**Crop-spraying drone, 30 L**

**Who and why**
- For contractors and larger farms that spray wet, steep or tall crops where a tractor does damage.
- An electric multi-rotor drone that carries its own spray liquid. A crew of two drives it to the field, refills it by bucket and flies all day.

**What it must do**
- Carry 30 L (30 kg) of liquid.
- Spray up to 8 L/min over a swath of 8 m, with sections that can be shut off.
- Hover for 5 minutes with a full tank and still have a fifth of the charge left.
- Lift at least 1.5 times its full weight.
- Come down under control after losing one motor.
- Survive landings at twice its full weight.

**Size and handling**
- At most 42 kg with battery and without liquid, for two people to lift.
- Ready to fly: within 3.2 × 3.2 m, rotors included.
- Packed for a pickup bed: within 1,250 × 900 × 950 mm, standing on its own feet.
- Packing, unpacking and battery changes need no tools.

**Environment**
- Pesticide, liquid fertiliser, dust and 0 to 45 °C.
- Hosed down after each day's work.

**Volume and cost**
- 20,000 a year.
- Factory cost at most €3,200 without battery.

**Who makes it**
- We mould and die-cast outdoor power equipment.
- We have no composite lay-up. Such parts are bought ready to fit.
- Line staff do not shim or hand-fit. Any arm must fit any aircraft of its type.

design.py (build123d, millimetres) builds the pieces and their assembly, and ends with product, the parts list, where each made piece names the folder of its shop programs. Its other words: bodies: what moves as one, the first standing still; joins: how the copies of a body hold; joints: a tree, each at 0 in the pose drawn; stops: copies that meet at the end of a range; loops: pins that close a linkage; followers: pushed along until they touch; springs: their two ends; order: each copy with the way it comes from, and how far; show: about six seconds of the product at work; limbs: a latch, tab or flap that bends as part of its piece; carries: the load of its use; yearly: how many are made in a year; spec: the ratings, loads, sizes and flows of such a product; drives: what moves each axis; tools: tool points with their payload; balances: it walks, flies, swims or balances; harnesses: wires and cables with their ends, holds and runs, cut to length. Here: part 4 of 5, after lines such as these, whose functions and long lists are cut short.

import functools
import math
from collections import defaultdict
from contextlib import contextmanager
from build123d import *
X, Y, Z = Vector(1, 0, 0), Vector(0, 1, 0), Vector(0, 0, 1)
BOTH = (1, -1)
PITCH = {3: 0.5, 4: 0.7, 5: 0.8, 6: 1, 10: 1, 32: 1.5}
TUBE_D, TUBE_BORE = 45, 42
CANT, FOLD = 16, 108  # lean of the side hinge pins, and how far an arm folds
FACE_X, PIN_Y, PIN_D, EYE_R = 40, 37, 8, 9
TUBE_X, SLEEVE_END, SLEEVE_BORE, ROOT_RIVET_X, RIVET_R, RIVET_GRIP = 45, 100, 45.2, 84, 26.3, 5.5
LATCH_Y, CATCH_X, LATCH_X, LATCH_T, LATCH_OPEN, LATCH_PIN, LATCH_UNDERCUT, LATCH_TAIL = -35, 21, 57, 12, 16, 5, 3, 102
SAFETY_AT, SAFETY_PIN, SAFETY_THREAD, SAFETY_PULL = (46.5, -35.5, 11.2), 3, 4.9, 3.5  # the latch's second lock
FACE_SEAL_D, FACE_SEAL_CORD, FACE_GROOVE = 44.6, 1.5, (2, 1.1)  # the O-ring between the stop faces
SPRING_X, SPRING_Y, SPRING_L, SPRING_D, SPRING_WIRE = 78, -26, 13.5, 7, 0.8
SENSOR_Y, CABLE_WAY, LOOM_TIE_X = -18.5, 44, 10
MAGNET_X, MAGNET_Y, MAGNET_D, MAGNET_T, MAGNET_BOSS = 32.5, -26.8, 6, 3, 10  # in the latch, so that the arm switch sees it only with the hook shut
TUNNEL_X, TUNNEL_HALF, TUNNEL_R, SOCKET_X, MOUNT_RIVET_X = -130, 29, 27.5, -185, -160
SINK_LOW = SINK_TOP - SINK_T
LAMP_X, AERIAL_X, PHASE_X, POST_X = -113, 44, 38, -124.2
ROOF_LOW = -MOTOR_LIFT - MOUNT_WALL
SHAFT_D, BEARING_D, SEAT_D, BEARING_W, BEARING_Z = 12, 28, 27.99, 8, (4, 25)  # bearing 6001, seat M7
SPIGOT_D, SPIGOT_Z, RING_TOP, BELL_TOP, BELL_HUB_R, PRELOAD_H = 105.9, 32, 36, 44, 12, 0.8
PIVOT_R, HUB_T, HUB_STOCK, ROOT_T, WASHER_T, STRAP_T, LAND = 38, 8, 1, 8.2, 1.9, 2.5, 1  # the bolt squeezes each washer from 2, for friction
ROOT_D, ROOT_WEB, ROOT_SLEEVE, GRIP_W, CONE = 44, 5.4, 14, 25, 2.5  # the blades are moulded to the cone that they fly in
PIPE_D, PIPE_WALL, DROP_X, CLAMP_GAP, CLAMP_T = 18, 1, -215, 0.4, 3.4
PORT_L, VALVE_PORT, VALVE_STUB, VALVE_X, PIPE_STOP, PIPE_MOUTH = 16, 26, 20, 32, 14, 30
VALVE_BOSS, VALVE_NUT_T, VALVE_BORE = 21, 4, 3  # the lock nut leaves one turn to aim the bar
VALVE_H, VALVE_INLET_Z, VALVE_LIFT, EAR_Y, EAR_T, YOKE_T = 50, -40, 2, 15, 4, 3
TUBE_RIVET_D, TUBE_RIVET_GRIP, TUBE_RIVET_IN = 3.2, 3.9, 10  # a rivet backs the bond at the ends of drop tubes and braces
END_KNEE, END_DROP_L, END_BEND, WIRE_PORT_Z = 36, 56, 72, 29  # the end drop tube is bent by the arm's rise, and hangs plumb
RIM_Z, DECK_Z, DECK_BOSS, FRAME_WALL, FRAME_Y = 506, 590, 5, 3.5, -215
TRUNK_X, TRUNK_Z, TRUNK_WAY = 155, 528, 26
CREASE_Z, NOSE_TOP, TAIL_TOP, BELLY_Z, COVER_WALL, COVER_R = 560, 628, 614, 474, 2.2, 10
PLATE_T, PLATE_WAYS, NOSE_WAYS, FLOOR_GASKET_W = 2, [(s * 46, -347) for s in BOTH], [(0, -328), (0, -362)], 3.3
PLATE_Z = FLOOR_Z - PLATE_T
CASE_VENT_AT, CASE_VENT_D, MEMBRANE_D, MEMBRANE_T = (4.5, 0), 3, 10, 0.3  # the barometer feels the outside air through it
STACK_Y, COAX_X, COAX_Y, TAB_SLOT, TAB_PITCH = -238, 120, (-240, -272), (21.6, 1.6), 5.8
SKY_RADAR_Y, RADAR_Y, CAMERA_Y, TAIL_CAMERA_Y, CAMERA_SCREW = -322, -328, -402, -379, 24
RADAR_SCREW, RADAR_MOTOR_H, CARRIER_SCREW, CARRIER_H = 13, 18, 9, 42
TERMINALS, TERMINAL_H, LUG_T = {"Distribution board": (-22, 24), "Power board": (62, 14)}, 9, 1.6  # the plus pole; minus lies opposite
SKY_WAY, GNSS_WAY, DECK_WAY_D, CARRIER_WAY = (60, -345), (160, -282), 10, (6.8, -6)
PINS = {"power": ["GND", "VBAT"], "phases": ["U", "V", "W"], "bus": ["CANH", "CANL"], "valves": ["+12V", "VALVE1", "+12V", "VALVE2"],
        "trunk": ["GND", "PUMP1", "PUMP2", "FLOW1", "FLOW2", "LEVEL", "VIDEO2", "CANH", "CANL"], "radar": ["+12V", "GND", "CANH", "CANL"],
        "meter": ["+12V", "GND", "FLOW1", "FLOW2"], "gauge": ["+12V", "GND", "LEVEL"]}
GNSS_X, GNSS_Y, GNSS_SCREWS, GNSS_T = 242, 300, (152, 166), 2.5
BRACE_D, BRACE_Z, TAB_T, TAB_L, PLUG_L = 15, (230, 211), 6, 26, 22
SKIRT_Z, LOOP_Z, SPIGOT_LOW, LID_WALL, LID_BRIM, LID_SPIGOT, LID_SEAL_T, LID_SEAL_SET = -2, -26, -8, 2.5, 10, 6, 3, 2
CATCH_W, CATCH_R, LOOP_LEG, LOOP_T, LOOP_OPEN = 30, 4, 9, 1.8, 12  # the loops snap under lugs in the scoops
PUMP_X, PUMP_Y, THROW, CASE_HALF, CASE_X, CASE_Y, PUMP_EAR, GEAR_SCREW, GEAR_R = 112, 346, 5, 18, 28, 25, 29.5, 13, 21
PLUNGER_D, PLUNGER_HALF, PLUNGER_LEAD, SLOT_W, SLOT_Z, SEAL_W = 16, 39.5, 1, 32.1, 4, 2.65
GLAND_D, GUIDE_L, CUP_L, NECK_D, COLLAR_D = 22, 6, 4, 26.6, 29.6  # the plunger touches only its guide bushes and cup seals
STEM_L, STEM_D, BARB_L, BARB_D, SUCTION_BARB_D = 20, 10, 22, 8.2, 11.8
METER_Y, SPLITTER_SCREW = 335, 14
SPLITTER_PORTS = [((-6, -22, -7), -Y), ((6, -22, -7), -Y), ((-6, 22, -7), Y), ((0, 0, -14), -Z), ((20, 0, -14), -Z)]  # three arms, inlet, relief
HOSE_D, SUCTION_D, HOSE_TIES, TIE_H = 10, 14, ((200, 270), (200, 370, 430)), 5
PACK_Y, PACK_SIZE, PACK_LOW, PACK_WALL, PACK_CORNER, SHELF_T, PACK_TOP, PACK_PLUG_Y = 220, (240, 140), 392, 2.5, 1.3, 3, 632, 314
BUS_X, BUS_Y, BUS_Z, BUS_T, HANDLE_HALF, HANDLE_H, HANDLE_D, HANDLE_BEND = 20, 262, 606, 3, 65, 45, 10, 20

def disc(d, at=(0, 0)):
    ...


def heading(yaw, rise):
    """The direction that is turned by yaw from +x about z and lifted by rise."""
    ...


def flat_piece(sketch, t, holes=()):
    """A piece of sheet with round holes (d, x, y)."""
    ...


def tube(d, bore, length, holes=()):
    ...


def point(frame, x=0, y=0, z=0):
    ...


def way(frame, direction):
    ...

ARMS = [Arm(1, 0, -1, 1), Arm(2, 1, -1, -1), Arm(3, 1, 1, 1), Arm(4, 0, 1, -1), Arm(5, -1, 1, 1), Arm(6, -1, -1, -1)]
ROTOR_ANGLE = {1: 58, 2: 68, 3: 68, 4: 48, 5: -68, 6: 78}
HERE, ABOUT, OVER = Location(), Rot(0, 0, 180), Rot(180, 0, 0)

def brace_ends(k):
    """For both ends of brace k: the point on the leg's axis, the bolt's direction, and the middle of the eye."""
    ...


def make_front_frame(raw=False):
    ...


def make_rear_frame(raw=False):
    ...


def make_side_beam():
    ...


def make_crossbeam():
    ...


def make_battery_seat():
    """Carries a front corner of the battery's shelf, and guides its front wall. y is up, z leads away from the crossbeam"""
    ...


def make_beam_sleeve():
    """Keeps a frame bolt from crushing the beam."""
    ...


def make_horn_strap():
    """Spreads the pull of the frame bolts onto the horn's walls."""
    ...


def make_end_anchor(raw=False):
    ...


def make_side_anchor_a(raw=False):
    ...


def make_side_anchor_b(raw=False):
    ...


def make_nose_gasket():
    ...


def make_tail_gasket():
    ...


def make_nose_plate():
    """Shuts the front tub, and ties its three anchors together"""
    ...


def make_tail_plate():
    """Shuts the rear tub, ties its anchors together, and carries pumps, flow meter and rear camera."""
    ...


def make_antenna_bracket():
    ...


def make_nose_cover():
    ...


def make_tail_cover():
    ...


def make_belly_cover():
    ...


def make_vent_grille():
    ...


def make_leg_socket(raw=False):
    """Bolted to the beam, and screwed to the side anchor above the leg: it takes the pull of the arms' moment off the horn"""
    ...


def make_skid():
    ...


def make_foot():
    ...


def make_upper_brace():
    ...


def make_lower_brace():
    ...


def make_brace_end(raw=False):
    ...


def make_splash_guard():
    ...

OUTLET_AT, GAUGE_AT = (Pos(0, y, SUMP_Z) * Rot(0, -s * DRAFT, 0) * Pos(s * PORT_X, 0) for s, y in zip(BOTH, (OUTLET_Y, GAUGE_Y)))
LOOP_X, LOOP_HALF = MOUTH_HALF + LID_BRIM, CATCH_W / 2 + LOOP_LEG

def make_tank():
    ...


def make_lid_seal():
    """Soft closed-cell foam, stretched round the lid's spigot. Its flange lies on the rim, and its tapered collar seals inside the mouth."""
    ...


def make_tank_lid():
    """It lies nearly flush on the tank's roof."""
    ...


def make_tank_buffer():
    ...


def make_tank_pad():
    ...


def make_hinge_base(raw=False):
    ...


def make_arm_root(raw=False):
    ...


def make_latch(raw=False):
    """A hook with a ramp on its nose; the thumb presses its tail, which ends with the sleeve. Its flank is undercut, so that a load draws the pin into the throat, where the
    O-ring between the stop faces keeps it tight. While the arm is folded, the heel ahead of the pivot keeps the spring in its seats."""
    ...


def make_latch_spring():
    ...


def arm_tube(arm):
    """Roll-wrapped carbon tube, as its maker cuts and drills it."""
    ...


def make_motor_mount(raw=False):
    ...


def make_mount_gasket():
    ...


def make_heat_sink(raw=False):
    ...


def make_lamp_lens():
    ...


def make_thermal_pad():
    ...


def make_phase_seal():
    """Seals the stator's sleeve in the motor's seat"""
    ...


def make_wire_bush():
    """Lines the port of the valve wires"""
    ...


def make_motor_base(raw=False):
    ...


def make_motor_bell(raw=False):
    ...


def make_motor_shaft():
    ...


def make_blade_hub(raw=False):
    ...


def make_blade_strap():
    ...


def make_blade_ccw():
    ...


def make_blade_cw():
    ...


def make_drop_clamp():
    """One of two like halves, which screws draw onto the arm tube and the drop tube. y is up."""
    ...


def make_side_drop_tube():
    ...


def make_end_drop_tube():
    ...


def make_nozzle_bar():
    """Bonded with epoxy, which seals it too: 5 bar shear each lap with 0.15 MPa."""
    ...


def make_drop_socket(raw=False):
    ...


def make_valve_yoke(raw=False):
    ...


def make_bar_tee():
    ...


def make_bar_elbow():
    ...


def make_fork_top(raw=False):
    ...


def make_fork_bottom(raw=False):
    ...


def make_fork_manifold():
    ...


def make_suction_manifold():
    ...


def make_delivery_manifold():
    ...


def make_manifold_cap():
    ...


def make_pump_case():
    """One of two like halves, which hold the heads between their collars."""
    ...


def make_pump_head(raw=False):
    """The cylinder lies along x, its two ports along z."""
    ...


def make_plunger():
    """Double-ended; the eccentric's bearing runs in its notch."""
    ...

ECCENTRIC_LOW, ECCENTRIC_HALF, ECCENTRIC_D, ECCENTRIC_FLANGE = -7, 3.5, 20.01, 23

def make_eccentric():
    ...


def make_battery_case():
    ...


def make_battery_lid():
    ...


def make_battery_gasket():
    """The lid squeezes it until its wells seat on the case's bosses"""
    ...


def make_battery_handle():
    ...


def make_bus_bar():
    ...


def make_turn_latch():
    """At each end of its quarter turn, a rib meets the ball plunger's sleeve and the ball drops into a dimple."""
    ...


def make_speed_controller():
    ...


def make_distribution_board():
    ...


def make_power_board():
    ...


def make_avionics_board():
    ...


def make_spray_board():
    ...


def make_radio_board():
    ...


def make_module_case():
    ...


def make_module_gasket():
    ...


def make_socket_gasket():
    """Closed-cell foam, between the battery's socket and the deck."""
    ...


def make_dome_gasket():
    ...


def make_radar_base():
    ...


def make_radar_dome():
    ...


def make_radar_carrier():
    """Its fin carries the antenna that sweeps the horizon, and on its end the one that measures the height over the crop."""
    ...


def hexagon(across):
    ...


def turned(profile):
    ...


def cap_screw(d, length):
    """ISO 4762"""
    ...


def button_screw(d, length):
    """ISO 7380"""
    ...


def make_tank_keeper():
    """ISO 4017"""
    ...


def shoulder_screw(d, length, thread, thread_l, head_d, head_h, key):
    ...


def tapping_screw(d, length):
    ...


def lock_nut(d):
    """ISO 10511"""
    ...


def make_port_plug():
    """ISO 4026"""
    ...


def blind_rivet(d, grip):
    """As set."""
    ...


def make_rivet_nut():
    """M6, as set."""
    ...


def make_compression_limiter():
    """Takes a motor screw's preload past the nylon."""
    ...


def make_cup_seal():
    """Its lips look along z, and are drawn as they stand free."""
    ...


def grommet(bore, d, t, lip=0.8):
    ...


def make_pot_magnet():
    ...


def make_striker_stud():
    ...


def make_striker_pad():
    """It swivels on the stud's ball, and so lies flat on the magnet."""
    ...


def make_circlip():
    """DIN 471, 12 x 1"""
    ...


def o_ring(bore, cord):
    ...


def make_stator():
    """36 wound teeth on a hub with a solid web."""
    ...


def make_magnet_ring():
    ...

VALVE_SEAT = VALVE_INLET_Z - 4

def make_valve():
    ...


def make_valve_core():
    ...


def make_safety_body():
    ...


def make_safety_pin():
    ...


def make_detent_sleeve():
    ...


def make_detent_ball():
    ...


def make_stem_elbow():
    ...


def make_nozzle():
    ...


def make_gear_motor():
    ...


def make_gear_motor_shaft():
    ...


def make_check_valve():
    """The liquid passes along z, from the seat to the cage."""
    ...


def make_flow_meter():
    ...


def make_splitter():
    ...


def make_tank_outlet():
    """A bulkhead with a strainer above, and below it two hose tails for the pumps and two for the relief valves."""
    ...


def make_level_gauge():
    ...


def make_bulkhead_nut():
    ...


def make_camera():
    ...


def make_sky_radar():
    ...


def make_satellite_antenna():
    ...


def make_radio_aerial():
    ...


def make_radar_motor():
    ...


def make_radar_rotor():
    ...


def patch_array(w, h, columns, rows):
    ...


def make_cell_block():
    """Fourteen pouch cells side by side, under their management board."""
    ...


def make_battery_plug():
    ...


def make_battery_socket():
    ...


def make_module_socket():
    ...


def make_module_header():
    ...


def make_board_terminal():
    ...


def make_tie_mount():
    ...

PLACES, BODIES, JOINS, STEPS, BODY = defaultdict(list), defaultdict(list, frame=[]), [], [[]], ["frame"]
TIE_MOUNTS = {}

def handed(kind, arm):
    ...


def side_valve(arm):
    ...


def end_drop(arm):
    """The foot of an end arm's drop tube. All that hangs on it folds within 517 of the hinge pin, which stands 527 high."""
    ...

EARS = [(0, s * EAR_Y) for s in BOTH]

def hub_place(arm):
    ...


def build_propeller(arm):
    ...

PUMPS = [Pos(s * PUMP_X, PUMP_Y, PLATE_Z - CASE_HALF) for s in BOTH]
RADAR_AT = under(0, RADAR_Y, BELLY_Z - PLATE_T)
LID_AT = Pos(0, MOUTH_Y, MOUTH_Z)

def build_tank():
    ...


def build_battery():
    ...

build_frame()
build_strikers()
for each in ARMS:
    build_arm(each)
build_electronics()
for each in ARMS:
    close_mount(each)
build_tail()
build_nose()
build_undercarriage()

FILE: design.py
build_tank()
build_battery()
for each in ARMS:
    build_propeller(each)


# ---------------------------------------------------------------- wiring and hoses
# VBAT   51.8 V, 200 A in a loaded hover: cell block (main switch, 300 A fuse), bus bars, blade plug, power board; by both trunks to the distribution board.
# +12 V  converters of 1 A: one on each speed controller (0.8 A), one on the power board (0.7 A), two on the distribution board (turning radar 0.83 A;
#        upward radar, camera and arm switches 0.73 A). +5 V  two of 1 A: one for the avionics and spray modules, one for the radio module.
# Rotor motors: 33 A, 60 A for seconds, each from the speed controller under it (feed, bus and phases). Valves: 0.33 A from that controller.
# Pumps: 2.5 A, fused on the power board, their speed set by the spray board through the left trunk.
# Rear arm switches, flow meter, level gauge and rear camera: power board. Front arm switches, radars and front camera: distribution board.
# Grommets that several leads share are filled with neutral-cure silicone once the leads lie in them.
# Satellite antennas: avionics board. Aerials: radio board. The battery's button works its main switch, which cuts every drive.
FREE_LENGTHS = {  # from each end or hold to the next; a name without a number stands for the rest of its kind
    "Arm loom 1": [66, 95, 415, 45, 26], "Arm loom 2": [110, 155, 720, 45, 26, 115, 205], "Arm loom 4": [66, 65, 415, 45, 26],
    "Arm loom 6": [110, 155, 720, 45, 26, 370, 205], "Arm loom": [135, 130, 720, 45, 26], "Arm switch 1": [85], "Arm switch 4": [70], "Arm switch": [140],
    "Phases": [132], "Valve": [338], "Valves": [212, 70, 70], "Right trunk": [285, 111, 111, 265, 275, 435], "Left trunk": [285, 111, 111, 265, 275, 200, 280, 260],
    "Radar": [160], "Front camera": [185], "Upward radar": [130], "Pump": [235], "Flow meter": [145], "Rear camera": [135], "Level gauge": [475, 245],
    "Battery button": [130], "Radar antenna": [45], "Height antenna": [44], "Suction hose 1": [400], "Suction hose 2": [425], "Pump hose": [170], "Meter hose": [490],
    "Relief hose 1": [250], "Relief hose 2": [295], "Arm hose 1": [305, 390, 70.3, 300], "Arm hose 4": [290, 390, 70.3, 300], "Arm hose": [395, 173, 60.3, 253]}
COLOURS = {"GND": "black", "VBAT": "red", "+12V": "red", "+12V_RADAR": "red", "CANH": "yellow", "CANL": "green", "U": "yellow", "V": "blue", "W": "grey", "VPUMP1": "red", "VPUMP2": "red"}
HOSE = {"kind": "yellow PU hose 10x7.5", "d": HOSE_D}
SUCTION_HOSE = {"kind": "yellow PU hose 14x11", "d": SUCTION_D}
COAX = {"kind": "coax 1.37", "d": 1.4}
BUS_PAIR = {"kind": "2x0.14 screened twisted-pair cable", "d": 3}
HARNESSES = []

def socket(board_name, ref, **more):
    return {"board": board_name if "-" in board_name else f"{board_name} board-1", "ref": f"J{ref}", **more}


def end(name, by, frame, at, out, **more):
    return {"on": name, "by": by, "at": point(frame, *at), "out": way(frame, out), **more}


def tie(name, frame, at, along):
    return {"tie": name, "at": point(frame, *at), "along": way(frame, along)}


def mounted(key, d):
    """A tie through a tie mount, round a bundle of diameter d."""
    name, place = TIE_MOUNTS[key]
    return tie(name, place, (0, 0, TIE_H + d / 2 + 0.2), Y)


def led(frame, *points):
    return [point(frame, *p) for p in points]


def wires(nets, size="AWG26", amps=0.3, a="a", b="b", first=1):
    return [[net, f"{a}.{k + first}", f"{b}.{k + 1}", f"{size} silicone {COLOURS.get(net, ('white', 'blue', 'violet', 'orange', 'brown', 'grey')[k % 6])}", amps]
            for k, net in enumerate(nets)]


def harness(name, after, ends, runs, holds=None, **conductors):
    """runs: a cover or None, then ends, holds and leading points in turn."""
    lengths, listed = iter(FREE_LENGTHS.get(name) or FREE_LENGTHS.get(name[:-2], ())), []
    for cover, *stations in runs:
        via = [item for station in stations[:-1] for item in ([station, next(lengths, 0)] if isinstance(station, str) else [station])]
        listed.append({"via": [*via, stations[-1]], **({"cover": cover} if cover else {})})
    HARNESSES.append({"name": name, "after": after, "ends": ends, "holds": holds or {}, "runs": listed, **conductors})


def lead(name, after, a, b, points, nets, size="AWG26", amps=0.3, cover="twisted", **holds):
    harness(name, after, {"a": a, "b": b}, [[cover, "a", *points, "b"]], holds, wires=wires(nets, size, amps))


def hose(name, a, b, points, kind=HOSE, **holds):
    harness(name, "@tank", {"a": a, "b": b}, [[None, "a", *points, "b"]], holds, cables=[{**kind, "from": "a", "to": "b"}])


THREADED, BOARDS_IN = {"fitted_in_place": True}, "@satellite antenna 2"


def wire_arm(arm):
    """The loom is fitted to its speed controller on the bench, and drawn through the arm as that goes in."""
    n, s, tip, sink = arm.n, arm.sx, arm.tip, f"@heat sink {arm.n}"
    hub, esc, first = "Power" if arm.sy > 0 else "Distribution", f"Speed controller-{n}", {0: 3, 1: 6, -1: 9}[s]
    ends = {"a": socket(hub, first, keyed="length"), "b": socket(esc, 1, after=esc), "c": socket(hub, first + 1, keyed="length"), "d": socket(esc, 3, after=esc)}
    holds = {"fork": tie(f"Hinge base-{n}", arm.hinge, (LOOM_TIE_X, 0, 0), X), "post": tie(f"Heat sink-{n}", tip, (POST_X, 0, -2), X) | {"after": sink}}
    round_bay = [(s * 140, 305, 552)] if s and arm.sy > 0 else []
    runs = [[None, "a", *round_bay, "fork"], ["twisted", "c", *round_bay, "fork"], ["braid", "fork", *led(arm.root, (ROOT_RIVET_X,)), "post"],
            [None, "post", "b"], ["twisted", "post", "d"]]
    cables = []
    if s and arm.sy < 0:
        inside = [(COAX_X + 3, -256, 578), (145, -256, 560)] if s > 0 else [(COAX_X - 3, -256, 578), (95, -262, 550), (0, -268, 548), (-140, -250, 548)]
        ends |= {"radio": socket("Radio", 2 + (s < 0), exit=Y * -s),
                 "aerial": end(f"Radio aerial-{1 + (s < 0)}", "U.FL", tip, (AERIAL_X, 0, SINK_LOW + 7), Z, exit=way(tip, Y), after=sink)}
        runs += [[None, "radio", *inside, "fork"], [None, "post", *led(tip, (-85, 8, 8), (-30, 22, -4), (26, 24, -22)), "aerial"]]
        cables = [{**COAX, "from": "radio", "to": "aerial"}]
    harness(f"Arm loom {n}", f"@speed controller {n}", ends, runs, holds, cables=cables,
            wires=wires(PINS["power"], "AWG10", 33) + wires(PINS["bus"], amps=0.05, a="c", b="d"))
    lead(f"Arm switch {n}", BOARDS_IN, socket(hub, first + 2, keyed="length", **THREADED), end(f"Arm switch-{n}", "lead", arm.hinge, (1.5, SENSOR_Y, 0), -X),
         led(arm.hinge, (-16, SENSOR_Y + 3, 0)), ["+12V", "GND", f"LOCK{n}"], amps=0.02)
    spread = {str(k + 1): point(arm.motor, *(X * PHASE_X + Z * ROOF_LOW + heading(120 * k - 120, 0) * 3.3)) for k in range(3)}
    lead(f"Phases {n}", BOARDS_IN, socket(esc, 2, after=esc), end(f"Stator-{n}", "lead", arm.motor, (PHASE_X, 0, ROOF_LOW), -Z, pins=spread),
         led(tip, (0, -30, -12)), PINS["phases"], "AWG12", 35, None)
    valves = [(name, PLACES["Valve"][int(name.split("-")[1]) - 1]) for name in BODIES[f"arm {n}"] if name.startswith("Valve-")]
    if s:
        lead(f"Valve {n}", BOARDS_IN, socket(esc, 4), end(valves[0][0], "lead", valves[0][1], (0, 0, 0), Z),
             led(tip, (TUNNEL_X, 9, -11), (DROP_X + 8, 0, -15), (DROP_X, 0, -40)), PINS["valves"][:2], amps=0.33)
    else:
        drop, port = end_drop(arm), WIRE_PORT_Z
        ends = {"a": socket(esc, 4, **THREADED), **{key: end(name, "JST GH 2", place, (0, 0, 0), Z, keyed="colour", **THREADED) for key, (name, place) in zip("bc", valves)}}
        runs = [["sleeve", "a", *led(tip, (-100, 8, 6), (-76, 9, 7), (-52, 18, -10), (-22, 20, -18), (-4, 4, -20), (0, 0, -40)), "fork"],
                *(["twisted", "fork", *led(drop, (t * 9, 0, port), (t * (VALVE_X - 8), 0, port - 4)), key] for t, key in zip(BOTH, "bc"))]
        harness(f"Valves {n}", sink, ends, runs, {"fork": {"at": point(drop, 0, 0, port + 12), "along": way(drop, -Z)}},
                wires=wires(PINS["valves"][:2], amps=0.33) + wires(PINS["valves"][2:], amps=0.33, b="c", first=3))


def wire_trunk(k, s, net):
    """One pole of the battery and one antenna's cable; on the left, also the signals."""
    name, along = f"{('Right', 'Left')[k]} trunk", [(s * TRUNK_X, t * FRAME_Y, TRUNK_Z) for t in (-1, 1)]
    beside = [[Vector(p) + offset for p in along] for offset in (Z * 8, X * s * -7.5)]
    ends = {"a": end(f"Board terminal-{k + 3}", "ring M5", PLACES["Board terminal"][k + 2], (0, 0, TERMINAL_H), X * s, row=-Z, mm2=25),
            "b": end(f"Board terminal-{k + 1}", "ring M5", PLACES["Board terminal"][k], (0, 0, TERMINAL_H), X * -s, row=-Z, mm2=25),
            "antenna": end(f"Satellite antenna-{k + 1}", "lead", HERE, (s * (GNSS_X - 18), GNSS_Y, DECK_Z + 7), X * -s),
            "receiver": socket("Avionics", 2 + k, exit=Y * -s)}
    across = [(135, -228, 545), (0, -224, 552), (-100, -240, 560), (3 - COAX_X, -254, 578)] if s > 0 else [(-145, -240, 548), (-COAX_X - 4, -256, 578)]
    runs = [[None, "a", (s * 118, 322, 535), (s * 148, 280, 524), along[0], "rear"], ["braid", "rear", "middle", "front"],
            [None, "front", along[1], (s * 135, -248, 530), "b"],
            [None, "antenna", (s * 185, -GNSS_WAY[1], DECK_Z + 6), (s * GNSS_WAY[0], -GNSS_WAY[1], DECK_Z - 2), (s * 150, 250, 570), beside[0][0], "rear"],
            [None, "front", beside[0][1], *across, "receiver"]]
    cores, cables = wires([net], "AWG4", 100), [{**COAX, "from": "antenna", "to": "receiver"}]
    if s < 0:
        ends |= {"c": socket("Power", 12), "d": socket("Distribution", 12)}
        runs += [["braid", "c", (-85, 305, 545), (-130, 300, 536), beside[1][0], "rear"], ["braid", "front", beside[1][1], (-125, -232, 534), (-50, -233, 548), "d"]]
        cores += wires(PINS["trunk"][:-2], amps=0.05, a="c", b="d")
        cables.append({**BUS_PAIR, "from": "c", "to": "d", "cores": [[wire, *[str(PINS["trunk"].index(wire) + 1)] * 2, COLOURS[wire], 0.05] for wire in PINS["bus"]]})
    harness(name, BOARDS_IN, ends, runs, {key: mounted((key, s), 12) for key in ("rear", "middle", "front")}, wires=cores, cables=cables)


def wire_sensors():
    def nose(name, ref, unit, at, out, points, nets):
        lead(name, BOARDS_IN, socket("Distribution", ref, keyed="colour", **THREADED), end(unit, "lead", HERE, at, out), points, nets, amps=0.6, cover="sleeve")

    def tail(name, ref, unit, at, out, points, nets, size="AWG26", amps=0.5):
        lead(name, BOARDS_IN, socket("Power", ref, keyed="colour", **THREADED), end(unit, "lead", HERE, at, out), points, nets, size, amps, "sleeve")

    nose("Radar", 13, "Radar motor-1", RADAR_AT.position, Z, [(*NOSE_WAYS[0], z) for z in (PLATE_Z, 520)], ["+12V_RADAR", *PINS["radar"][1:]])
    nose("Upward radar", 14, "Upward radar-1", (23.5, SKY_RADAR_Y - 11, DECK_Z + 12), X, [(*SKY_WAY, DECK_Z), (62, -335, 558)], PINS["radar"])
    nose("Front camera", 15, "Camera-2", (0, CAMERA_Y, BELLY_Z), Z, [(0, -384, 487), (*NOSE_WAYS[1], PLATE_Z), (4, -358, 522)], ["+12V", "GND", "VIDEO1"])
    x, y = PLATE_WAYS[0][0], -PLATE_WAYS[0][1]
    for k, s in enumerate(BOTH, 1):
        tail(f"Pump {k}", 12 + k, f"Pump motor-{k}", (s * (PUMP_X - GEAR_R), PUMP_Y, 425), X * -s, [(s * (x + 2), y, 465), (s * (x + 2.5), y, RIM_Z)],
             [f"VPUMP{k}", "GND", f"PUMP{k}", f"TACHO{k}"], "AWG22", 2.5)
    tail("Flow meter", 15, "Flow meter-1", (30, METER_Y + 5, 482), X, [(x - 1.5, y - 2.7, RIM_Z)], PINS["meter"])
    tail("Rear camera", 17, "Camera-1", (33, -TAIL_CAMERA_Y, 486), X, [(x, 362, 486), (x - 1.5, y + 2.7, RIM_Z)], ["+12V", "GND", "VIDEO2"])
    near, far = (eye for _, _, eye in brace_ends(1))
    lead("Level gauge", BOARDS_IN, socket("Power", 16, keyed="colour", **THREADED), end("Level gauge-1", "M8 3", GAUGE_AT, (-21, 0, -8), -X, after="@tank"),
         [(2.5 - x, y, RIM_Z), (-44, 325, 420), (-110, 230, 260), "brace", (-100, -40, 275)], PINS["gauge"], amps=0.02, cover="sleeve",
         brace={"tie": "Lower brace-1", "at": near + (far - near) * 0.7 + Z * (BRACE_D / 2 + 1.7), "along": far - near, "after": "@tank"})
    lead("Battery button", "Battery plug-1", end("Cell block-1", "JST GH 2", HERE, (-70, 250, BUS_Z - 6), Z, row=X),
         end("Battery button-1", "lead", HERE, (0, PACK_Y + 55, PACK_TOP - 16), -Z), [(0, 245, 610), (-40, 225, 610)], ["KEY", "GND"])
    spinning = RADAR_AT * Pos(0, 0, RADAR_MOTOR_H)
    lead("Radar antenna", "Radar antenna-1", end("Radar rotor-1", "lead", spinning, (*CARRIER_WAY, 0), Z), end("Radar antenna-1", "solder", spinning, (19, 1, 28), -Y),
         led(spinning, (10, -10, 24)), PINS["radar"], "AWG28", 0.5)
    lead("Height antenna", "Height antenna-1", end("Radar antenna-1", "solder", spinning, (-19, 1, 20), -Y), end("Height antenna-1", "lead", spinning, (-3, -15, CARRIER_H), -Z),
         led(spinning, (-13, -15, 24)), PINS["radar"], "AWG28", 0.1)


def plumb(k, s, turn):
    """Tank, pump, flow meter and splitter of one side; turn is that of its splitter."""
    def fitting(name, at, out, frame=HERE):
        return end(name, "fitting", frame, at, out)

    def hose_tail(piece, number):
        return fitting(f"{piece} manifold-{number + 1}", (0, BARB_L, 0), Y, PLACES[f"{piece} manifold"][number])

    def splitter(at, along):
        return fitting(f"Splitter-{2 - k}", Vector(at) + along * 16, along, PLACES["Splitter"][1 - k])

    sump = PLACES["Tank outlet"][0]
    inlet, outlet = (fitting("Flow meter-1", (s * 18, METER_Y + t * 17, PLATE_Z - 46), -Z) for t in BOTH)
    hose(f"Suction hose {k + 1}", fitting("Tank outlet-1", (s * 9, 40, -13), Y, sump), hose_tail("Suction", k),
         [(s * 88, 235, 322)], SUCTION_HOSE)
    hose(f"Pump hose {k + 1}", hose_tail("Delivery", k), inlet, [(s * 65, 378, 408)])
    hose(f"Meter hose {k + 1}", outlet, splitter(*SPLITTER_PORTS[3]), [(s * 30, 305, 385), (s * 70, 250, 362), (s * 140, 160, 372), (s * 180, 45, 425)])
    hose(f"Relief hose {k + 1}", splitter(*SPLITTER_PORTS[4]), fitting("Tank outlet-1", (s * 36, 0, -13), X * s, sump), [(s * 145, -8, 350)])
    for port, n in zip(SPLITTER_PORTS, ((3, 4, 2), (6, 1, 5))[k]):
        arm = ARMS[n - 1]
        stock, off = next(name for name in BODIES[f"arm {n}"] if name.startswith(handed("tube", arm))), (TUBE_D + HOSE_D) / 2 + 0.2
        side = (0, -off) if arm.sx else (-off, 0)
        ties = {f"tie {x}": tie(stock, arm.root, (x, *side), X) for x in HOSE_TIES[abs(arm.sx)]}
        if arm.sx:
            elbow = next(name for name in BODIES[f"arm {n}"] if name.startswith("Stem elbow"))
            hose(f"Arm hose {n}", splitter(*port), fitting(elbow, (-10 - STEM_L, 0, VALVE_INLET_Z + BARB_L), Z, side_valve(arm)),
                 [(arm.sx * 232, arm.sy * 215, 480), *ties], **ties)
        else:
            hose(f"Arm hose {n}", splitter(*port), hose_tail("Fork", arm.sy > 0), [*led(turn, (-160, -150, 478)), "body", *ties, point(arm.tip, -120, -48, -62)],
                 body=mounted(("hose", s), HOSE_D), **ties)


for each in ARMS:
    wire_arm(each)
wire_trunk(0, 1, "VBAT")
wire_trunk(1, -1, "GND")
wire_sensors()
plumb(0, 1, ABOUT)
plumb(1, -1, HERE)


def copies(piece, shape):
    return [place * shape for place in PLACES[piece]]


if __name__ == "__main__":
    assembly = Compound(children=[
        *copies("Front frame", make_front_frame()),  # Front frame
        *copies("Rear frame", make_rear_frame()),  # Rear frame
        *copies("Side beam", make_side_beam()),  # Side beam
        *copies("Crossbeam", make_crossbeam()),  # Crossbeam
        *copies("Battery seat", make_battery_seat()),  # Battery seat
        *copies("Beam sleeve", make_beam_sleeve()),  # Beam sleeve
        *copies("Horn strap", make_horn_strap()),  # Horn strap
        *copies("End anchor", make_end_anchor()),  # End anchor
        *copies("Side anchor A", make_side_anchor_a()),  # Side anchor A
        *copies("Side anchor B", make_side_anchor_b()),  # Side anchor B
        *copies("Nose plate", make_nose_plate()),  # Nose plate
        *copies("Tail plate", make_tail_plate()),  # Tail plate
        *copies("Nose gasket", make_nose_gasket()),  # Nose gasket
        *copies("Tail gasket", make_tail_gasket()),  # Tail gasket
        *copies("Antenna bracket", make_antenna_bracket()),  # Antenna bracket
        *copies("Nose cover", make_nose_cover()),  # Nose cover
        *copies("Belly cover", make_belly_cover()),  # Belly cover
        *copies("Tail cover", make_tail_cover()),  # Tail cover
        *copies("Vent grille", make_vent_grille()),  # Vent grille
        *copies("Leg socket", make_leg_socket()),  # Leg socket
        *copies("Skid", make_skid()),  # Skid
        *copies("Foot", make_foot()),  # Foot
        *copies("Upper brace", make_upper_brace()),  # Upper brace
        *copies("Lower brace", make_lower_brace()),  # Lower brace
        *copies("Brace end", make_brace_end()),  # Brace end
        *copies("Splash guard", make_splash_guard()),  # Splash guard
        *copies("Tank", make_tank()),  # Tank
        *copies("Tank lid", make_tank_lid()),  # Tank lid
        *copies("Lid seal", make_lid_seal()),  # Lid seal
        *copies("Tank pad", make_tank_pad()),  # Tank pad
        *copies("Tank buffer", make_tank_buffer()),  # Tank buffer
        *copies("Hinge base", make_hinge_base()),  # Hinge base
        *copies("Arm root", make_arm_root()),  # Arm root
        *copies("Latch", make_latch()),  # Latch
        *copies("Latch spring", make_latch_spring()),  # Latch spring
        *copies("Motor mount", make_motor_mount()),  # Motor mount
        *copies("Mount gasket", make_mount_gasket()),  # Mount gasket
        *copies("Phase seal", make_phase_seal()),  # Phase seal
        *copies("Wire bush", make_wire_bush()),  # Wire bush
        *copies("Heat sink", make_heat_sink()),  # Heat sink
        *copies("Lamp lens", make_lamp_lens()),  # Lamp lens
        *copies("Front lamp lens", make_lamp_lens()),  # Front lamp lens
        *copies("Thermal pad", make_thermal_pad()),  # Thermal pad
        *copies("Motor base", make_motor_base()),  # Motor base
        *copies("Motor bell", make_motor_bell()),  # Motor bell
        *copies("Motor shaft", make_motor_shaft()),  # Motor shaft
        *copies("Blade hub", make_blade_hub()),  # Blade hub
        *copies("Blade strap", make_blade_strap()),  # Blade strap
        *copies("Blade CCW", make_blade_ccw()),  # Blade CCW
        *copies("Blade CW", make_blade_cw()),  # Blade CW
        *copies("Drop clamp", make_drop_clamp()),  # Drop clamp
        *copies("Side drop tube", make_side_drop_tube()),  # Side drop tube
        *copies("End drop tube", make_end_drop_tube()),  # End drop tube
        *copies("Nozzle bar", make_nozzle_bar()),  # Nozzle bar
        *copies("Drop socket", make_drop_socket()),  # Drop socket
        *copies("Valve yoke", make_valve_yoke()),  # Valve yoke
        *copies("Bar tee", make_bar_tee()),  # Bar tee
        *copies("Bar elbow", make_bar_elbow()),  # Bar elbow
        *copies("Fork top", make_fork_top()),  # Fork top
        *copies("Fork bottom", make_fork_bottom()),  # Fork bottom
        *copies("Fork manifold", make_fork_manifold()),  # Fork manifold
        *copies("Suction manifold", make_suction_manifold()),  # Suction manifold
        *copies("Delivery manifold", make_delivery_manifold()),  # Delivery manifold
        *copies("Manifold cap", make_manifold_cap()),  # Manifold cap
        *copies("Pump case", make_pump_case()),  # Pump case
        *copies("Pump head", make_pump_head()),  # Pump head
        *copies("Plunger", make_plunger()),  # Plunger
        *copies("Eccentric", make_eccentric()),  # Eccentric
        *copies("Battery case", make_battery_case()),  # Battery case
        *copies("Battery lid", make_battery_lid()),  # Battery lid
        *copies("Battery gasket", make_battery_gasket()),  # Battery gasket
        *copies("Battery handle", make_battery_handle()),  # Battery handle
        *copies("Bus bar", make_bus_bar()),  # Bus bar
        *copies("Turn latch", make_turn_latch()),  # Turn latch
        *copies("Speed controller", make_speed_controller()),  # Speed controller
        *copies("Distribution board", make_distribution_board()),  # Distribution board
        *copies("Power board", make_power_board()),  # Power board
        *copies("Avionics board", make_avionics_board()),  # Avionics board
        *copies("Spray board", make_spray_board()),  # Spray board
        *copies("Radio board", make_radio_board()),  # Radio board
        *copies("Module case", make_module_case()),  # Module case
        *copies("Module gasket", make_module_gasket()),  # Module gasket
        *copies("Socket gasket", make_socket_gasket()),  # Socket gasket
        *copies("Dome gasket", make_dome_gasket()),  # Dome gasket
        *copies("Radar base", make_radar_base()),  # Radar base
        *copies("Radar dome", make_radar_dome()),  # Radar dome
        *copies("Radar carrier", make_radar_carrier()),  # Radar carrier
        *copies("End tube", arm_tube(ARMS[0])),  # End tube
        *copies("Side tube A", arm_tube(ARMS[1])),  # Side tube A
        *copies("Side tube B", arm_tube(ARMS[4])),  # Side tube B
        *copies("Stator", make_stator()),  # Stator
        *copies("Magnet ring", make_magnet_ring()),  # Magnet ring
        *copies("Motor bearing outer", tube(BEARING_D, 17.2, BEARING_W)),  # Motor bearing outer
        *copies("Motor bearing inner", tube(17.1, SHAFT_D, BEARING_W)),  # Motor bearing inner
        *copies("Circlip", make_circlip()),  # Circlip
        *copies("Preload washer", tube(17, 12.2, PRELOAD_H)),  # Preload washer
        *copies("Compression limiter", make_compression_limiter()),  # Compression limiter
        *copies("Blade sleeve", tube(ROOT_SLEEVE, 6.2, ROOT_T + 2 * WASHER_T)),  # Blade sleeve
        *copies("Blade washer", tube(GRIP_W, ROOT_SLEEVE + 0.5, WASHER_T)),  # Blade washer
        *copies("Hinge pin", shoulder_screw(PIN_D, 60, 6, 11, 13, 5.5, 4)),  # Hinge pin
        *copies("Hinge bush", turned([(4.02, 1), (7.5, 1), (7.5, 0), (5, 0), (5, -5.7), (4.6, -6.5), (4.02, -6.5)])),  # Hinge bush
        *copies("Latch pin", turned([(0, 0), (2.2, 0), (2.5, 0.8), (2.5, 17.4), (2.54, 17.6), (2.54, 21.6), (2.2, 22), (0, 22)])),  # Latch pin
        *copies("Safety body", make_safety_body()),  # Safety body
        *copies("Safety pin", make_safety_pin()),  # Safety pin
        *copies("Hinge seal", o_ring(44, FACE_SEAL_CORD)),  # Hinge seal
        *copies("Magnet", flat_piece(disc(MAGNET_D), MAGNET_T)),  # Magnet
        *copies("Arm switch", turned([(0, 0), (2.5, 0), (2.5, -38), (0, -38)])),  # Arm switch
        *copies("Blind rivet", blind_rivet(4, RIVET_GRIP)),  # Blind rivet
        *copies("Tube rivet", blind_rivet(TUBE_RIVET_D, TUBE_RIVET_GRIP)),  # Tube rivet
        *copies("Rivet nut", make_rivet_nut()),  # Rivet nut
        *copies("Clinch nut", turned([(2, -0.9), (2.7, -0.9), (2.7, 0), (3.95, 0), (3.95, 2), (2, 2)])),  # Clinch nut
        *copies("Valve", make_valve()),  # Valve
        *copies("Valve core", make_valve_core()),  # Valve core
        *copies("Valve nut", flat_piece(hexagon(14), VALVE_NUT_T, [(10, 0, 0)])),  # Valve nut
        *copies("Stem elbow", make_stem_elbow()),  # Stem elbow
        *copies("Nozzle", make_nozzle()),  # Nozzle
        *copies("Pump motor", make_gear_motor()),  # Pump motor
        *copies("Pump shaft", make_gear_motor_shaft()),  # Pump shaft
        *copies("Pump bearing", tube(32, 20, 2 * ECCENTRIC_HALF)),  # Pump bearing
        *copies("Plunger seal", make_cup_seal()),  # Plunger seal
        *copies("Plunger bush", tube(GLAND_D + 0.06, PLUNGER_D + 0.08, GUIDE_L)),  # Plunger bush
        *copies("Check valve", make_check_valve()),  # Check valve
        *copies("Stem seal", o_ring(12, 1.9)),  # Stem seal
        *copies("Hose ferrule", tube(HOSE_D + 2, BARB_D + 1.2, 13)),  # Hose ferrule
        *copies("Suction ferrule", tube(SUCTION_D + 2, SUCTION_BARB_D + 1.2, 13)),  # Suction ferrule
        *copies("Pot magnet", make_pot_magnet()),  # Pot magnet
        *copies("Striker stud", make_striker_stud()),  # Striker stud
        *copies("Striker pad", make_striker_pad()),  # Striker pad
        *copies("Flow meter", make_flow_meter()),  # Flow meter
        *copies("Splitter", make_splitter()),  # Splitter
        *copies("Tank outlet", make_tank_outlet()),  # Tank outlet
        *copies("Level gauge", make_level_gauge()),  # Level gauge
        *copies("Bulkhead nut", make_bulkhead_nut()),  # Bulkhead nut
        *copies("Tank washer", tube(42, 32.2, 2)),  # Tank washer
        *copies("Breather", turned([(1, -2), (6, -2), (6.6, 0), (6, 0), (6, 2.5), (9, 2.5), (8, 4), (1, 4)])),  # Breather
        *copies("Vent membrane", flat_piece(disc(MEMBRANE_D), MEMBRANE_T)),  # Vent membrane
        *copies("Grommet", grommet(12, 16, PLATE_T, 2)),  # Grommet
        *copies("Floor grommet", grommet(4.5, DECK_WAY_D, PLATE_T)),  # Floor grommet
        *copies("Trunk grommet", grommet(22, TRUNK_WAY, FRAME_WALL)),  # Trunk grommet
        *copies("Radar grommet", grommet(4.5, DECK_WAY_D, FRAME_WALL)),  # Radar grommet
        *copies("Antenna grommet", grommet(2, DECK_WAY_D, FRAME_WALL)),  # Antenna grommet
        *copies("Camera", make_camera()),  # Camera
        *copies("Upward radar", make_sky_radar()),  # Upward radar
        *copies("Satellite antenna", make_satellite_antenna()),  # Satellite antenna
        *copies("Radio aerial", make_radio_aerial()),  # Radio aerial
        *copies("Radar motor", make_radar_motor()),  # Radar motor
        *copies("Radar rotor", make_radar_rotor()),  # Radar rotor
        *copies("Radar antenna", patch_array(52, 34, 4, 3)),  # Radar antenna
        *copies("Height antenna", patch_array(28, 25, 2, 2)),  # Height antenna
        *copies("Cell block", make_cell_block()),  # Cell block
        *copies("Battery plug", make_battery_plug()),  # Battery plug
        *copies("Battery socket", make_battery_socket()),  # Battery socket
        *copies("Battery button", turned([(0, -16), (7.5, -16), (7.5, -7), (8.5, -PACK_WALL), (7.95, -PACK_WALL), (7.95, 0), (9.5, 0), (9, 1.5), (6, 1.5), (6, 2.5), (0, 2.5)])),  # Battery button
        *copies("Board terminal", make_board_terminal()),  # Board terminal
        *copies("Tie mount", make_tie_mount()),  # Tie mount
        *copies("Module socket", make_module_socket()),  # Module socket
        *copies("Module header", make_module_header()),  # Module header
        *copies("Latch screw", shoulder_screw(5, 8, 4, 6, 9, 4, 2.5)),  # Latch screw
        *copies("Wave washer", tube(10, 5.3, 0.5)),  # Wave washer
        *copies("Detent sleeve", make_detent_sleeve()),  # Detent sleeve
        *copies("Detent ball", make_detent_ball()),  # Detent ball
        *copies("Insert", turned([(2, 0), (2.5, 0), (2.5, -6), (2, -6)])),  # Insert
        *copies("Port plug", make_port_plug()),  # Port plug
        *copies("Tank keeper", make_tank_keeper()),  # Tank keeper
        *copies("Blade bolt", button_screw(6, 22)),  # Blade bolt
        *copies("Screw M3x8", cap_screw(3, 8)),  # Screw M3x8
        *copies("Screw M3x10", cap_screw(3, 10)),  # Screw M3x10
        *copies("Screw M3x12", cap_screw(3, 12)),  # Screw M3x12
        *copies("Screw M4x14", cap_screw(4, 14)),  # Screw M4x14
        *copies("Screw M4x40", cap_screw(4, 40)),  # Screw M4x40
        *copies("Screw M4x100", cap_screw(4, 100)),  # Screw M4x100
        *copies("Screw M5x10", cap_screw(5, 10)),  # Screw M5x10
        *copies("Screw M5x14", cap_screw(5, 14)),  # Screw M5x14
        *copies("Screw M5x16", cap_screw(5, 16)),  # Screw M5x16
        *copies("Screw M5x40", cap_screw(5, 40)),  # Screw M5x40
        *copies("Screw M5x100", cap_screw(5, 100)),  # Screw M5x100
        *copies("Tapping screw 2.9x9.5", tapping_screw(2.9, 9.5)),  # Tapping screw 2.9x9.5
        *copies("Tapping screw 2.9x13", tapping_screw(2.9, 13)),  # Tapping screw 2.9x13
        *copies("Tapping screw 3.9x13", tapping_screw(3.9, 13)),  # Tapping screw 3.9x13
        *copies("Tapping screw 3.9x22", tapping_screw(3.9, 22)),  # Tapping screw 3.9x22
        *copies("Nut M3", lock_nut(3)),  # Nut M3
        *copies("Nut M4", lock_nut(4)),  # Nut M4
        *copies("Nut M5", lock_nut(5)),  # Nut M5
        *copies("Nut M6", lock_nut(6)),  # Nut M6
    ])


# ---------------------------------------------------------------- the product
def thread(d, x, y, z0, z1, male=False):
    return {"male": male, "d": d, "pitch": PITCH[d], "from": [x, y, z0], "to": [x, y, z1]}


def bought(name, material, finish, grams, threads=()):
    return {"bought": name, "material": material, "finish": finish, "grams": grams, **({"threads": threads} if threads else {})}


NYLON, COVER, PACK = ("PA6-GF30", "#1d1e21 plastic"), ("ASA", "#dfe1de plastic"), ("PC-ABS V0", "#2b2d31 plastic")
CASTING, PROFILE, SHEET = ("aluminium A380", "black paint"), ("aluminium 6063-T6", "black anodised"), ("aluminium 5052-H32", "black anodised")
STAINLESS, RUBBER, BOARD = ("stainless steel 304", "stainless steel"), ("rubber EPDM", "black rubber"), ("FR4", "green plastic")
SPONGE = ("foam", "black rubber")  # closed-cell EPDM
# Every machine screw, blade bolt and port plug that has no lock nut carries a locking patch.
RUSTLESS = {"material": "stainless steel 304", "finish": "stainless steel"}
OUTRUNNER = "frameless brushless outrunner motor 10018, 77 KV, 52 V 3600 W"
SOLENOID = "solenoid valve 2/2, normally closed, 12 V 4 W, 3 mm FKM seat, 8 bar, 10 mm push-in inlet, outlet M10 x 1"
GEAR_MOTOR = "brushless planetary gear motor 42, 52 V 130 W, 5:1, 1100 rpm, with shaft seal and current-limiting controller"
STRIKER = "swivel foot M5x10 with a steel pad of 16, black zinc-nickel"
SAFETY = "mini index plunger M6, pin 3, travel 3.5, with rest position"
DETENT = "press-fit ball plunger 5 x 8, ball 4, 6 to 12 N"
SCANNER = "brushless gimbal motor 36 x 18, 12 V 3 W, with driver, angle sensor and slip ring"
MADE = {
    "Front frame": NYLON,
    "Rear frame": NYLON,
    "Side beam": PROFILE,
    "Crossbeam": PROFILE,
    "Battery seat": NYLON,
    "Beam sleeve": ("aluminium 6063-T6", "aluminium"),
    "Horn strap": ("aluminium 7075-T6", "black anodised"),
    "End anchor": CASTING,
    "Side anchor A": CASTING,
    "Side anchor B": CASTING,
    "Nose plate": SHEET,
    "Tail plate": SHEET,
    "Nose gasket": RUBBER,
    "Tail gasket": RUBBER,
    "Antenna bracket": SHEET,
    "Nose cover": COVER,
    "Belly cover": ("ASA", "#b4bbb8 plastic"),
    "Tail cover": COVER,
    "Vent grille": ("ASA", "#2b2d31 plastic"),
    "Leg socket": CASTING,
    "Skid": ("aluminium 6061-T6", "black anodised"),
    "Foot": RUBBER,
    "Upper brace": PROFILE,
    "Lower brace": PROFILE,
    "Brace end": NYLON,
    "Splash guard": ("PP", "#202226 plastic"),
    "Tank": ("HDPE", "#f4f2e8 plastic"),
    "Tank lid": ("PP", "#e8e2cc plastic"),
    "Lid seal": SPONGE,
    "Tank pad": RUBBER,
    "Tank buffer": RUBBER,
    "Hinge base": CASTING,
    "Arm root": CASTING,
    "Latch": ("aluminium 6061-T6", "black anodised"),
    "Latch spring": STAINLESS,
    "Motor mount": NYLON,
    "Mount gasket": RUBBER,
    "Phase seal": RUBBER,
    "Wire bush": RUBBER,
    "Heat sink": CASTING,
    "Lamp lens": ("PC", "#34423a plastic"),
    "Thermal pad": ("silicone", "grey rubber"),
    "Motor base": CASTING,
    "Motor bell": ("aluminium A380", "#5c5f68 paint"),
    "Motor shaft": ("stainless steel 420", "stainless steel"),
    "Blade hub": ("aluminium 6061-T6", "grey anodised"),
    "Blade strap": ("aluminium 7075-T6", "grey anodised"),
    "Blade CCW": ("PA6-GF30", "#64666e plastic"),
    "Blade CW": ("PA6-GF30", "#64666e plastic"),
    "Drop clamp": NYLON,
    "Side drop tube": PROFILE,
    "End drop tube": PROFILE,
    "Nozzle bar": PROFILE,
    "Drop socket": NYLON,
    "Valve yoke": SHEET,
    "Bar tee": NYLON,
    "Bar elbow": NYLON,
    "Fork top": NYLON,
    "Fork bottom": NYLON,
    "Fork manifold": NYLON,
    "Suction manifold": NYLON,
    "Delivery manifold": NYLON,
    "Manifold cap": NYLON,
    "Pump case": NYLON,
    "Pump head": NYLON,
    "Plunger": ("stainless steel 316", "stainless steel"),
    "Eccentric": ("sintered stainless steel", "stainless steel"),
    "Battery case": PACK,
    "Battery lid": PACK,
    "Battery gasket": RUBBER,
    "Battery handle": ("aluminium 6061-T4", "black anodised"),
    "Bus bar": ("copper", "tin"),
    "Turn latch": NYLON,
    "Speed controller": BOARD,
    "Distribution board": BOARD,
    "Power board": BOARD,
    "Avionics board": BOARD,
    "Spray board": BOARD,
    "Radio board": BOARD,
    "Module case": CASTING,
    "Module gasket": RUBBER,
    "Socket gasket": SPONGE,
    "Dome gasket": RUBBER,
    "Radar base": SHEET,
    "Radar dome": ("PC", "#34373c plastic"),
    "Radar carrier": NYLON,
}
PIECES = {
    **{name: {"folder": name.lower().replace(" ", "_"), "material": material, "finish": finish} for name, (material, finish) in MADE.items()},
    "Front lamp lens": {"folder": "lamp_lens", "material": "PC", "finish": "#f03818 plastic"},
    "End tube": bought("carbon fibre tube 45 x 42 x 315", "carbon fibre epoxy", "#26272b plastic", 100),
    "Side tube A": bought("carbon fibre tube 45 x 42 x 615, drilled left", "carbon fibre epoxy", "#26272b plastic", 195),
    "Side tube B": bought("carbon fibre tube 45 x 42 x 615, drilled right", "carbon fibre epoxy", "#26272b plastic", 195),
    "Stator": bought(OUTRUNNER, "copper on silicon steel", "copper", 400),
    "Magnet ring": bought(OUTRUNNER, "steel with neodymium magnets", "black paint", 170),
    "Motor bearing outer": {"bought": "BEARING 6001"},
    "Motor bearing inner": {"bought": "BEARING 6001"},
    "Circlip": bought("shaft circlip DIN 471 12 x 1, groove 11.5 x 1.1", "spring steel", "blackened spring steel", 0.5),
    "Preload washer": bought("wave spring washer 12.2 x 17, free height 1.6, 30 N at 0.8", "stainless spring steel 301", "stainless steel", 0.2),
    "Compression limiter": bought("knurled compression limiter for M4, 7 x 3, flange 14", "stainless steel 304", "stainless steel", 1.6),
    "Blade sleeve": bought("spacer sleeve 14 x 6.2 x 12", "stainless steel 304", "stainless steel", 12),
    "Blade washer": bought("ptfe washer 14.5 x 25 x 2", "PTFE", "white plastic", 1.4),
    "Hinge pin": bought("shoulder screw 8 x 60, M6, ISO 7379, hardened and tempered to 32 HRC", "stainless steel 420", "stainless steel", 31, [thread(6, 0, 0, -60, -71, True)]),
    "Hinge bush": bought("flanged composite bush 8 x 10 x 7.5, flange 15", "steel, lined with bronze and PTFE", "tin", 2.3),
    "Latch pin": bought("dowel pin 5 x 22, knurled at one end", "stainless steel 304", "stainless steel", 3.4),

    "Safety body": bought(SAFETY, "stainless steel 303", "stainless steel", 2, [thread(6, 0, 0, 0, -SAFETY_THREAD, True)]),
    "Safety pin": bought(SAFETY, "stainless steel 303 and PA6", "black plastic", 2),
    "Hinge seal": {"bought": "ORING 44x1.5", "material": "rubber EPDM"},
    "Magnet": {"bought": "MAGNET 6x3"},
    "Arm switch": bought("potted Hall switch 5 x 38, unipolar, trimmed to 4.5 mT, 12 V, three leads", "PBT", "black plastic", 3),
    "Blind rivet": bought("sealed-end pop rivet 4 x 12, dome head, stainless A2, grip 5 to 6.5", "stainless steel 304", "stainless steel", 1.7) | {"set": True},
    "Tube rivet": bought("sealed-end pop rivet 3.2 x 9.5, dome head, aluminium, grip 3.5 to 5", "aluminium AlMg3.5", "black anodised", 0.4) | {"set": True},
    "Rivet nut": bought("blind rivet nut M6, flat head, sheet 0.5-3", "stainless steel 304", "stainless steel", 4, [thread(6, 0, 0, -4.5, -11)]) | {"set": True},
    "Clinch nut": {"bought": "CLINCH M4", **RUSTLESS},
    "Valve": bought(SOLENOID, "PPS and stainless steel", "black plastic", 52, [thread(10, 0, 0, -VALVE_H, -VALVE_H - VALVE_STUB, True), *(thread(3, *at, 0, -8) for at in EARS)]),
    "Valve core": bought(SOLENOID, "stainless steel 430", "stainless steel", 10),
    "Valve nut": bought("pipe lock nut M10 x 1, 14 across flats, 4 thick", "stainless steel 304", "stainless steel", 3, [thread(10, 0, 0, 0, VALVE_NUT_T)]),
    "Stem elbow": bought("push-in stem elbow, 10 mm stem, 10 mm tube, 10 bar", "acetal (POM)", "black plastic", 6),
    "Nozzle": bought("flat-fan nozzle 110-015 with cap, strainer and FKM gasket, M10 x 1", "acetal (POM)", "#f04812 plastic", 9, [thread(10, 0, 0, 0, -7, True)]),
    "Pump motor": bought(GEAR_MOTOR, "steel", "black paint", 400, [thread(3, s * GEAR_SCREW, 0, 0, -7) for s in BOTH]),
    "Pump shaft": bought(GEAR_MOTOR, "stainless steel", "stainless steel", 8),
    "Pump bearing": {"bought": "BEARING 6804"},
    "Plunger seal": bought("U-cup rod seal 16 x 22 x 4", "rubber FKM", "black rubber", 1),
    "Plunger bush": bought("plain bush 16 x 22 x 6, for wet running", "acetal (POM)", "white plastic", 1.5),
    "Check valve": bought("check valve cartridge 15 x 16, DN 10, with FKM seat and O-ring, 10 bar", "acetal (POM)", "white plastic", 2),
    "Stem seal": {"bought": "ORING 12x1.9", "material": "rubber FKM"},
    "Hose ferrule": bought("crimp ferrule for 10 mm hose", "stainless steel 304", "stainless steel", 2),
    "Suction ferrule": bought("crimp ferrule for 14 mm hose", "stainless steel 304", "stainless steel", 3),
    "Pot magnet": bought("neodymium pot magnet 16x5 with stud M4x6, 75 N, epoxy-coated", "steel with neodymium magnets", "black paint", 8, [thread(4, 0, 0, 0, -6, True)]),
    "Striker stud": bought(STRIKER, "steel", "blackened steel", 6, [thread(5, 0, 0, 0, -10, True)]),
    "Striker pad": bought(STRIKER, "steel", "blackened steel", 6),
    "Flow meter": bought("two-channel electromagnetic flow meter, 0.25 to 10 L/min, 12 V 1 W", "PPS", "black plastic", 130, [thread(3, s * 20, 0, 0, -8) for s in BOTH]),
    "Splitter": bought("sprayer distributor, one hose tail to three, 8 mm, with 5 bar relief valve, return tail and union nuts", "PP", "black plastic", 28),
    "Tank outlet": bought("tank bulkhead M32 with 50-mesh strainer and four hose tails with union nuts", "PP", "black plastic", 52, [thread(32, 0, 0, 0, 16, True)]),
    "Level gauge": bought("float level gauge, 450 long, M32, 12 V", "PP", "black plastic", 75, [thread(32, 0, 0, 0, 16, True)]),
    "Bulkhead nut": bought("plastic lock nut M32 x 1.5", "PP", "black plastic", 5, [thread(32, 0, 0, 0, 7)]),
    "Tank washer": bought("flat sealing washer 32 x 42 x 2", "rubber EPDM", "black rubber", 1.4),
    "Breather": bought("push-in breather valve for a 12 mm hole", "silicone", "#e8e2cc plastic", 1),
    "Vent membrane": bought("self-adhesive ePTFE pressure vent membrane 10 x 0.3, oil-repellent", "ePTFE on polyester", "white plastic", 0.02),
    "Grommet": bought("EPDM cable grommet, bore 12, groove 16 x 2", "rubber EPDM", "black rubber", 1),
    "Floor grommet": bought("split EPDM cable grommet, bore 4.5, groove 10 x 2", "rubber EPDM", "black rubber", 1),
    "Trunk grommet": bought("EPDM cable grommet, bore 22, groove 26 x 3.5", "rubber EPDM", "black rubber", 2),
    "Radar grommet": bought("split EPDM cable grommet, bore 4.5, groove 10 x 3.5", "rubber EPDM", "black rubber", 1),
    "Antenna grommet": bought("split EPDM cable grommet, bore 2, groove 10 x 3.5", "rubber EPDM", "black rubber", 1),
    "Camera": bought("sealed camera with two lamps and H.264 encoder, serial output, 12 V 6 W", "PC and glass", "black plastic", 55, [thread(3, s * CAMERA_SCREW, 0, 0, -8) for s in BOTH]),
    "Upward radar": bought("24 GHz range radar module, 12 V 2 W, CAN", "PC", "black plastic", 45),
    "Satellite antenna": bought("helical GNSS antenna 36 x 42 with coaxial lead", "ASA", "black plastic", 28, [thread(3, 0, s * 10, 0, 7) for s in BOTH]),
    "Radio aerial": bought("2.4 GHz stud aerial 88 long with U.FL socket", "ASA", "black plastic", 14, [thread(6, 0, 0, 0, 7, True)]),
    "Radar motor": bought(SCANNER, "aluminium and copper", "black anodised", 34, [thread(3, s * RADAR_SCREW, 0, 0, 6.8) for s in BOTH]),
    "Radar rotor": bought(SCANNER, "aluminium and steel", "black anodised", 22, [thread(3, 0, s * CARRIER_SCREW, RADAR_MOTOR_H, RADAR_MOTOR_H - 6.3) for s in BOTH]),
    "Radar antenna": bought("24 GHz patch-array radar front end, 12 V 6 W", "FR4", "green plastic", 30),
    "Height antenna": bought("24 GHz FMCW altimeter front end, 12 V 1 W, CAN", "FR4", "green plastic", 7),
    "Cell block": bought("14S lithium pouch cell block 51.8 V 29 Ah, with protection board, solid-state main switch, 300 A fuse and thermistors", "lithium polymer", "aluminium", 9000, [thread(5, s * BUS_X, BUS_Y - PACK_Y, BUS_Z, BUS_Z - 9) for s in BOTH]),
    "Battery plug": bought("anti-spark blade plug, 2 poles, 80 V 300 A", "PBT and copper", "black plastic", 70, [thread(5, s * BUS_X, 0, BUS_Z, BUS_Z - 9) for s in BOTH]),
    "Battery socket": bought("potted blade socket for boards, 2 poles, 80 V 300 A, contacts floating 1 mm", "PBT and copper", "black plastic", 50),
    "Battery button": bought("sealed push button, 16 mm, snap-in", "PC", "black plastic", 6),
    "Board terminal": bought("solder terminal block 12 x 12 x 9, M5, 150 A", "brass", "tin", 9, [thread(5, 0, 0, TERMINAL_H, 0)]),
    "Tie mount": bought("self-adhesive cable tie base 19 x 19", "PA66", "black plastic", 0.8),
    "Module socket": bought("pin socket 2 x 6, 2.54, surface mount", "PBT", "black plastic", 1),
    "Module header": bought("pin header 2 x 6, 2.54, surface mount", "PBT", "black plastic", 0.7),
    "Latch screw": bought("shoulder screw 5 x 8, M4", "stainless steel", "stainless steel", 3.5, [thread(4, 0, 0, -8, -14, True)]),
    "Wave washer": bought("light wave spring 5.3 x 10, free height 1.2, 25 N at 0.5", "stainless spring steel 301", "stainless steel", 0.1),
    "Detent sleeve": bought(DETENT, "stainless steel 303", "stainless steel", 0.4),
    "Detent ball": bought(DETENT, "stainless steel 420", "stainless steel", 0.3),
    "Insert": {"bought": "INSERT M4x6"},
    "Port plug": {"bought": "ISO4026 M6x6", **RUSTLESS},
    "Tank keeper": {"bought": "ISO4017 M6x45", **RUSTLESS},
    "Blade bolt": {"bought": "ISO7380 M6x22", **RUSTLESS},
    **{name: {"bought": f"{standard} {name.split()[-1]}", **RUSTLESS} for name in PLACES
       for kind, standard in (("Screw", "ISO4762"), ("Tapping", "TAPPING"), ("Nut M", "ISO10511")) if name.startswith(kind)},
}
BLADE_SWING = 130  # each way, until a blade meets a hub screw's head
# Folded, it is 1128 x 806 x 853
JOINTS, STOPS, DRIVES, SPRINGS, LOOPS, FOLLOWERS = [], [], [], [], [], []


def joint(name, kind, parent, frame, at=(0, 0, 0), axis=Z, moves=None, **more):
    JOINTS.append({"name": name, "type": kind, "on": parent, "moves": moves or name, "at": point(frame, *at), "axis": way(frame, axis), **more})


def stowed(arm):
    """Blades laid back along the arm, their tips clear of the tank, the safety pin pulled and the latch pressed."""
    turn = (90 - ROTOR_ANGLE[arm.n] + 90) % 180 - 90
    swing = 90 if (ROTOR_ANGLE[arm.n] + turn) % 360 == 90 else -90
    return {f"rotor {arm.n}": turn - 6 * arm.sx * arm.sy, f"blade {arm.n}a": swing, f"blade {arm.n}b": -swing, f"safety {arm.n}": SAFETY_PULL, f"latch {arm.n}": LATCH_OPEN}


for each in ARMS:
    n, limb = each.n, f"arm {each.n}"
    first = stowed(each)
    for behind in (other for other in ARMS if each.sx and other.sx == each.sx and other.sy > each.sy):
        first |= {**stowed(ARMS[3]), **stowed(behind), f"fold {behind.n}": FOLD}
    joint(f"fold {n}", "hinge", "frame", each.hinge, (FACE_X, PIN_Y, 0), moves=limb, range=[0, FOLD], after=first, holds_by=[f"Latch-{n}", f"Latch pin-{2 * n}"])
    joint(f"latch {n}", "hinge", limb, each.hinge, (LATCH_X, LATCH_Y, 0), range=[0, LATCH_OPEN], after={f"safety {n}": SAFETY_PULL}, holds_by=[f"Safety pin-{n}", f"Latch-{n}"])
    joint(f"safety {n}", "slide", limb, PLACES["Safety body"][n - 1], range=[0, SAFETY_PULL], holds_by=[f"Safety body-{n}", f"Safety pin-{n}"])
    joint(f"rotor {n}", "hinge", limb, each.motor)
    for k, (letter, s) in enumerate(zip("ab", BOTH)):
        joint(f"blade {n}{letter}", "hinge", f"rotor {n}", hub_place(each), (s * PIVOT_R, 0, HUB_T), range=[-BLADE_SWING, BLADE_SWING],
              holds_by=[f"Blade washer-{4 * n - 3 + 2 * k}", BODIES[f"blade {n}{letter}"][0]])
    STOPS += [*({"joint": f"fold {n}", "at": a, "between": [f"Arm root-{n}", f"Hinge base-{n}"]} for a in (0, FOLD)),
              {"joint": f"latch {n}", "at": 0, "between": [f"Latch-{n}", f"Latch pin-{2 * n}"]},
              {"joint": f"latch {n}", "at": LATCH_OPEN, "between": [f"Latch-{n}", f"Arm root-{n}"]}]
    SPRINGS.append({"copy": f"Latch spring-{n}", "from": [limb, point(each.hinge, SPRING_X, SPRING_Y)], "to": [f"latch {n}", point(each.hinge, SPRING_X, SPRING_Y - SPRING_L)]})
    # 0.124 N m an ampere: a loaded hover takes 4.4 N m at 2500 rpm, and 60 A give 183 N at 3250 rpm
    DRIVES.append({"joint": f"rotor {n}", "by": [f"Stator-{n}", f"Magnet ring-{n}"], "rated": 4.5, "peak": 7.4, "speed": 23900})
for k, place in enumerate(PLACES["Valve"], 1):
    joint(f"valve {k}", "slide", next(body for body, names in BODIES.items() if f"Valve-{k}" in names), place, (0, 0, VALVE_SEAT), range=[0, VALVE_LIFT])
    STOPS += [{"joint": f"valve {k}", "at": a, "between": [f"Valve core-{k}", f"Valve-{k}"]} for a in (0, VALVE_LIFT)]
    DRIVES.append({"joint": f"valve {k}", "by": [f"Valve-{k}", f"Valve core-{k}"], "rated": 6, "peak": 8, "speed": 200})
for k, place in enumerate(PUMPS, 1):
    joint(f"pump {k}", "hinge", "frame", place)
    joint(f"plunger {k}", "slide", "frame", place, axis=X, range=[-THROW, THROW])
    LOOPS.append({"between": [f"plunger {k}", f"pump {k}"], "type": "slot", "at": point(place, 0, THROW), "axis": Z, "along": Y})
    DRIVES.append({"joint": f"pump {k}", "by": [f"Pump motor-{k}", f"Pump shaft-{k}"], "rated": 0.9, "peak": 1.3, "speed": 6600})  # 5 bar and the seals take 0.7
joint("radar", "hinge", "frame", RADAR_AT)
DRIVES.append({"joint": "radar", "by": ["Radar motor-1", "Radar rotor-1"], "rated": 0.02, "peak": 0.05, "speed": 5400})
LID_LOOPS = [{"name": f"lid loop {k}", "of": "Tank lid-1", "at": point(LID_AT, s * (LOOP_X - 1), 0, LID_SEAL_SET - 1), "axis": Y * -s, "range": [0, LOOP_OPEN],
              "box": [(min(s * (LOOP_X - 4), s * 150), -LOOP_HALF, LOOP_Z - 1), (max(s * (LOOP_X - 4), s * 150), LOOP_HALF, LID_SEAL_SET - 1.5)]}
             for k, s in enumerate(BOTH, 1)]
joint("lid", "slide", "frame", LID_AT, range=[0, 60], comes_out=True, holds_by="hand", after={loop["name"]: LOOP_OPEN for loop in LID_LOOPS})
STOPS.append({"joint": "lid", "at": 0, "between": ["Lid seal-1", "Tank-1"]})
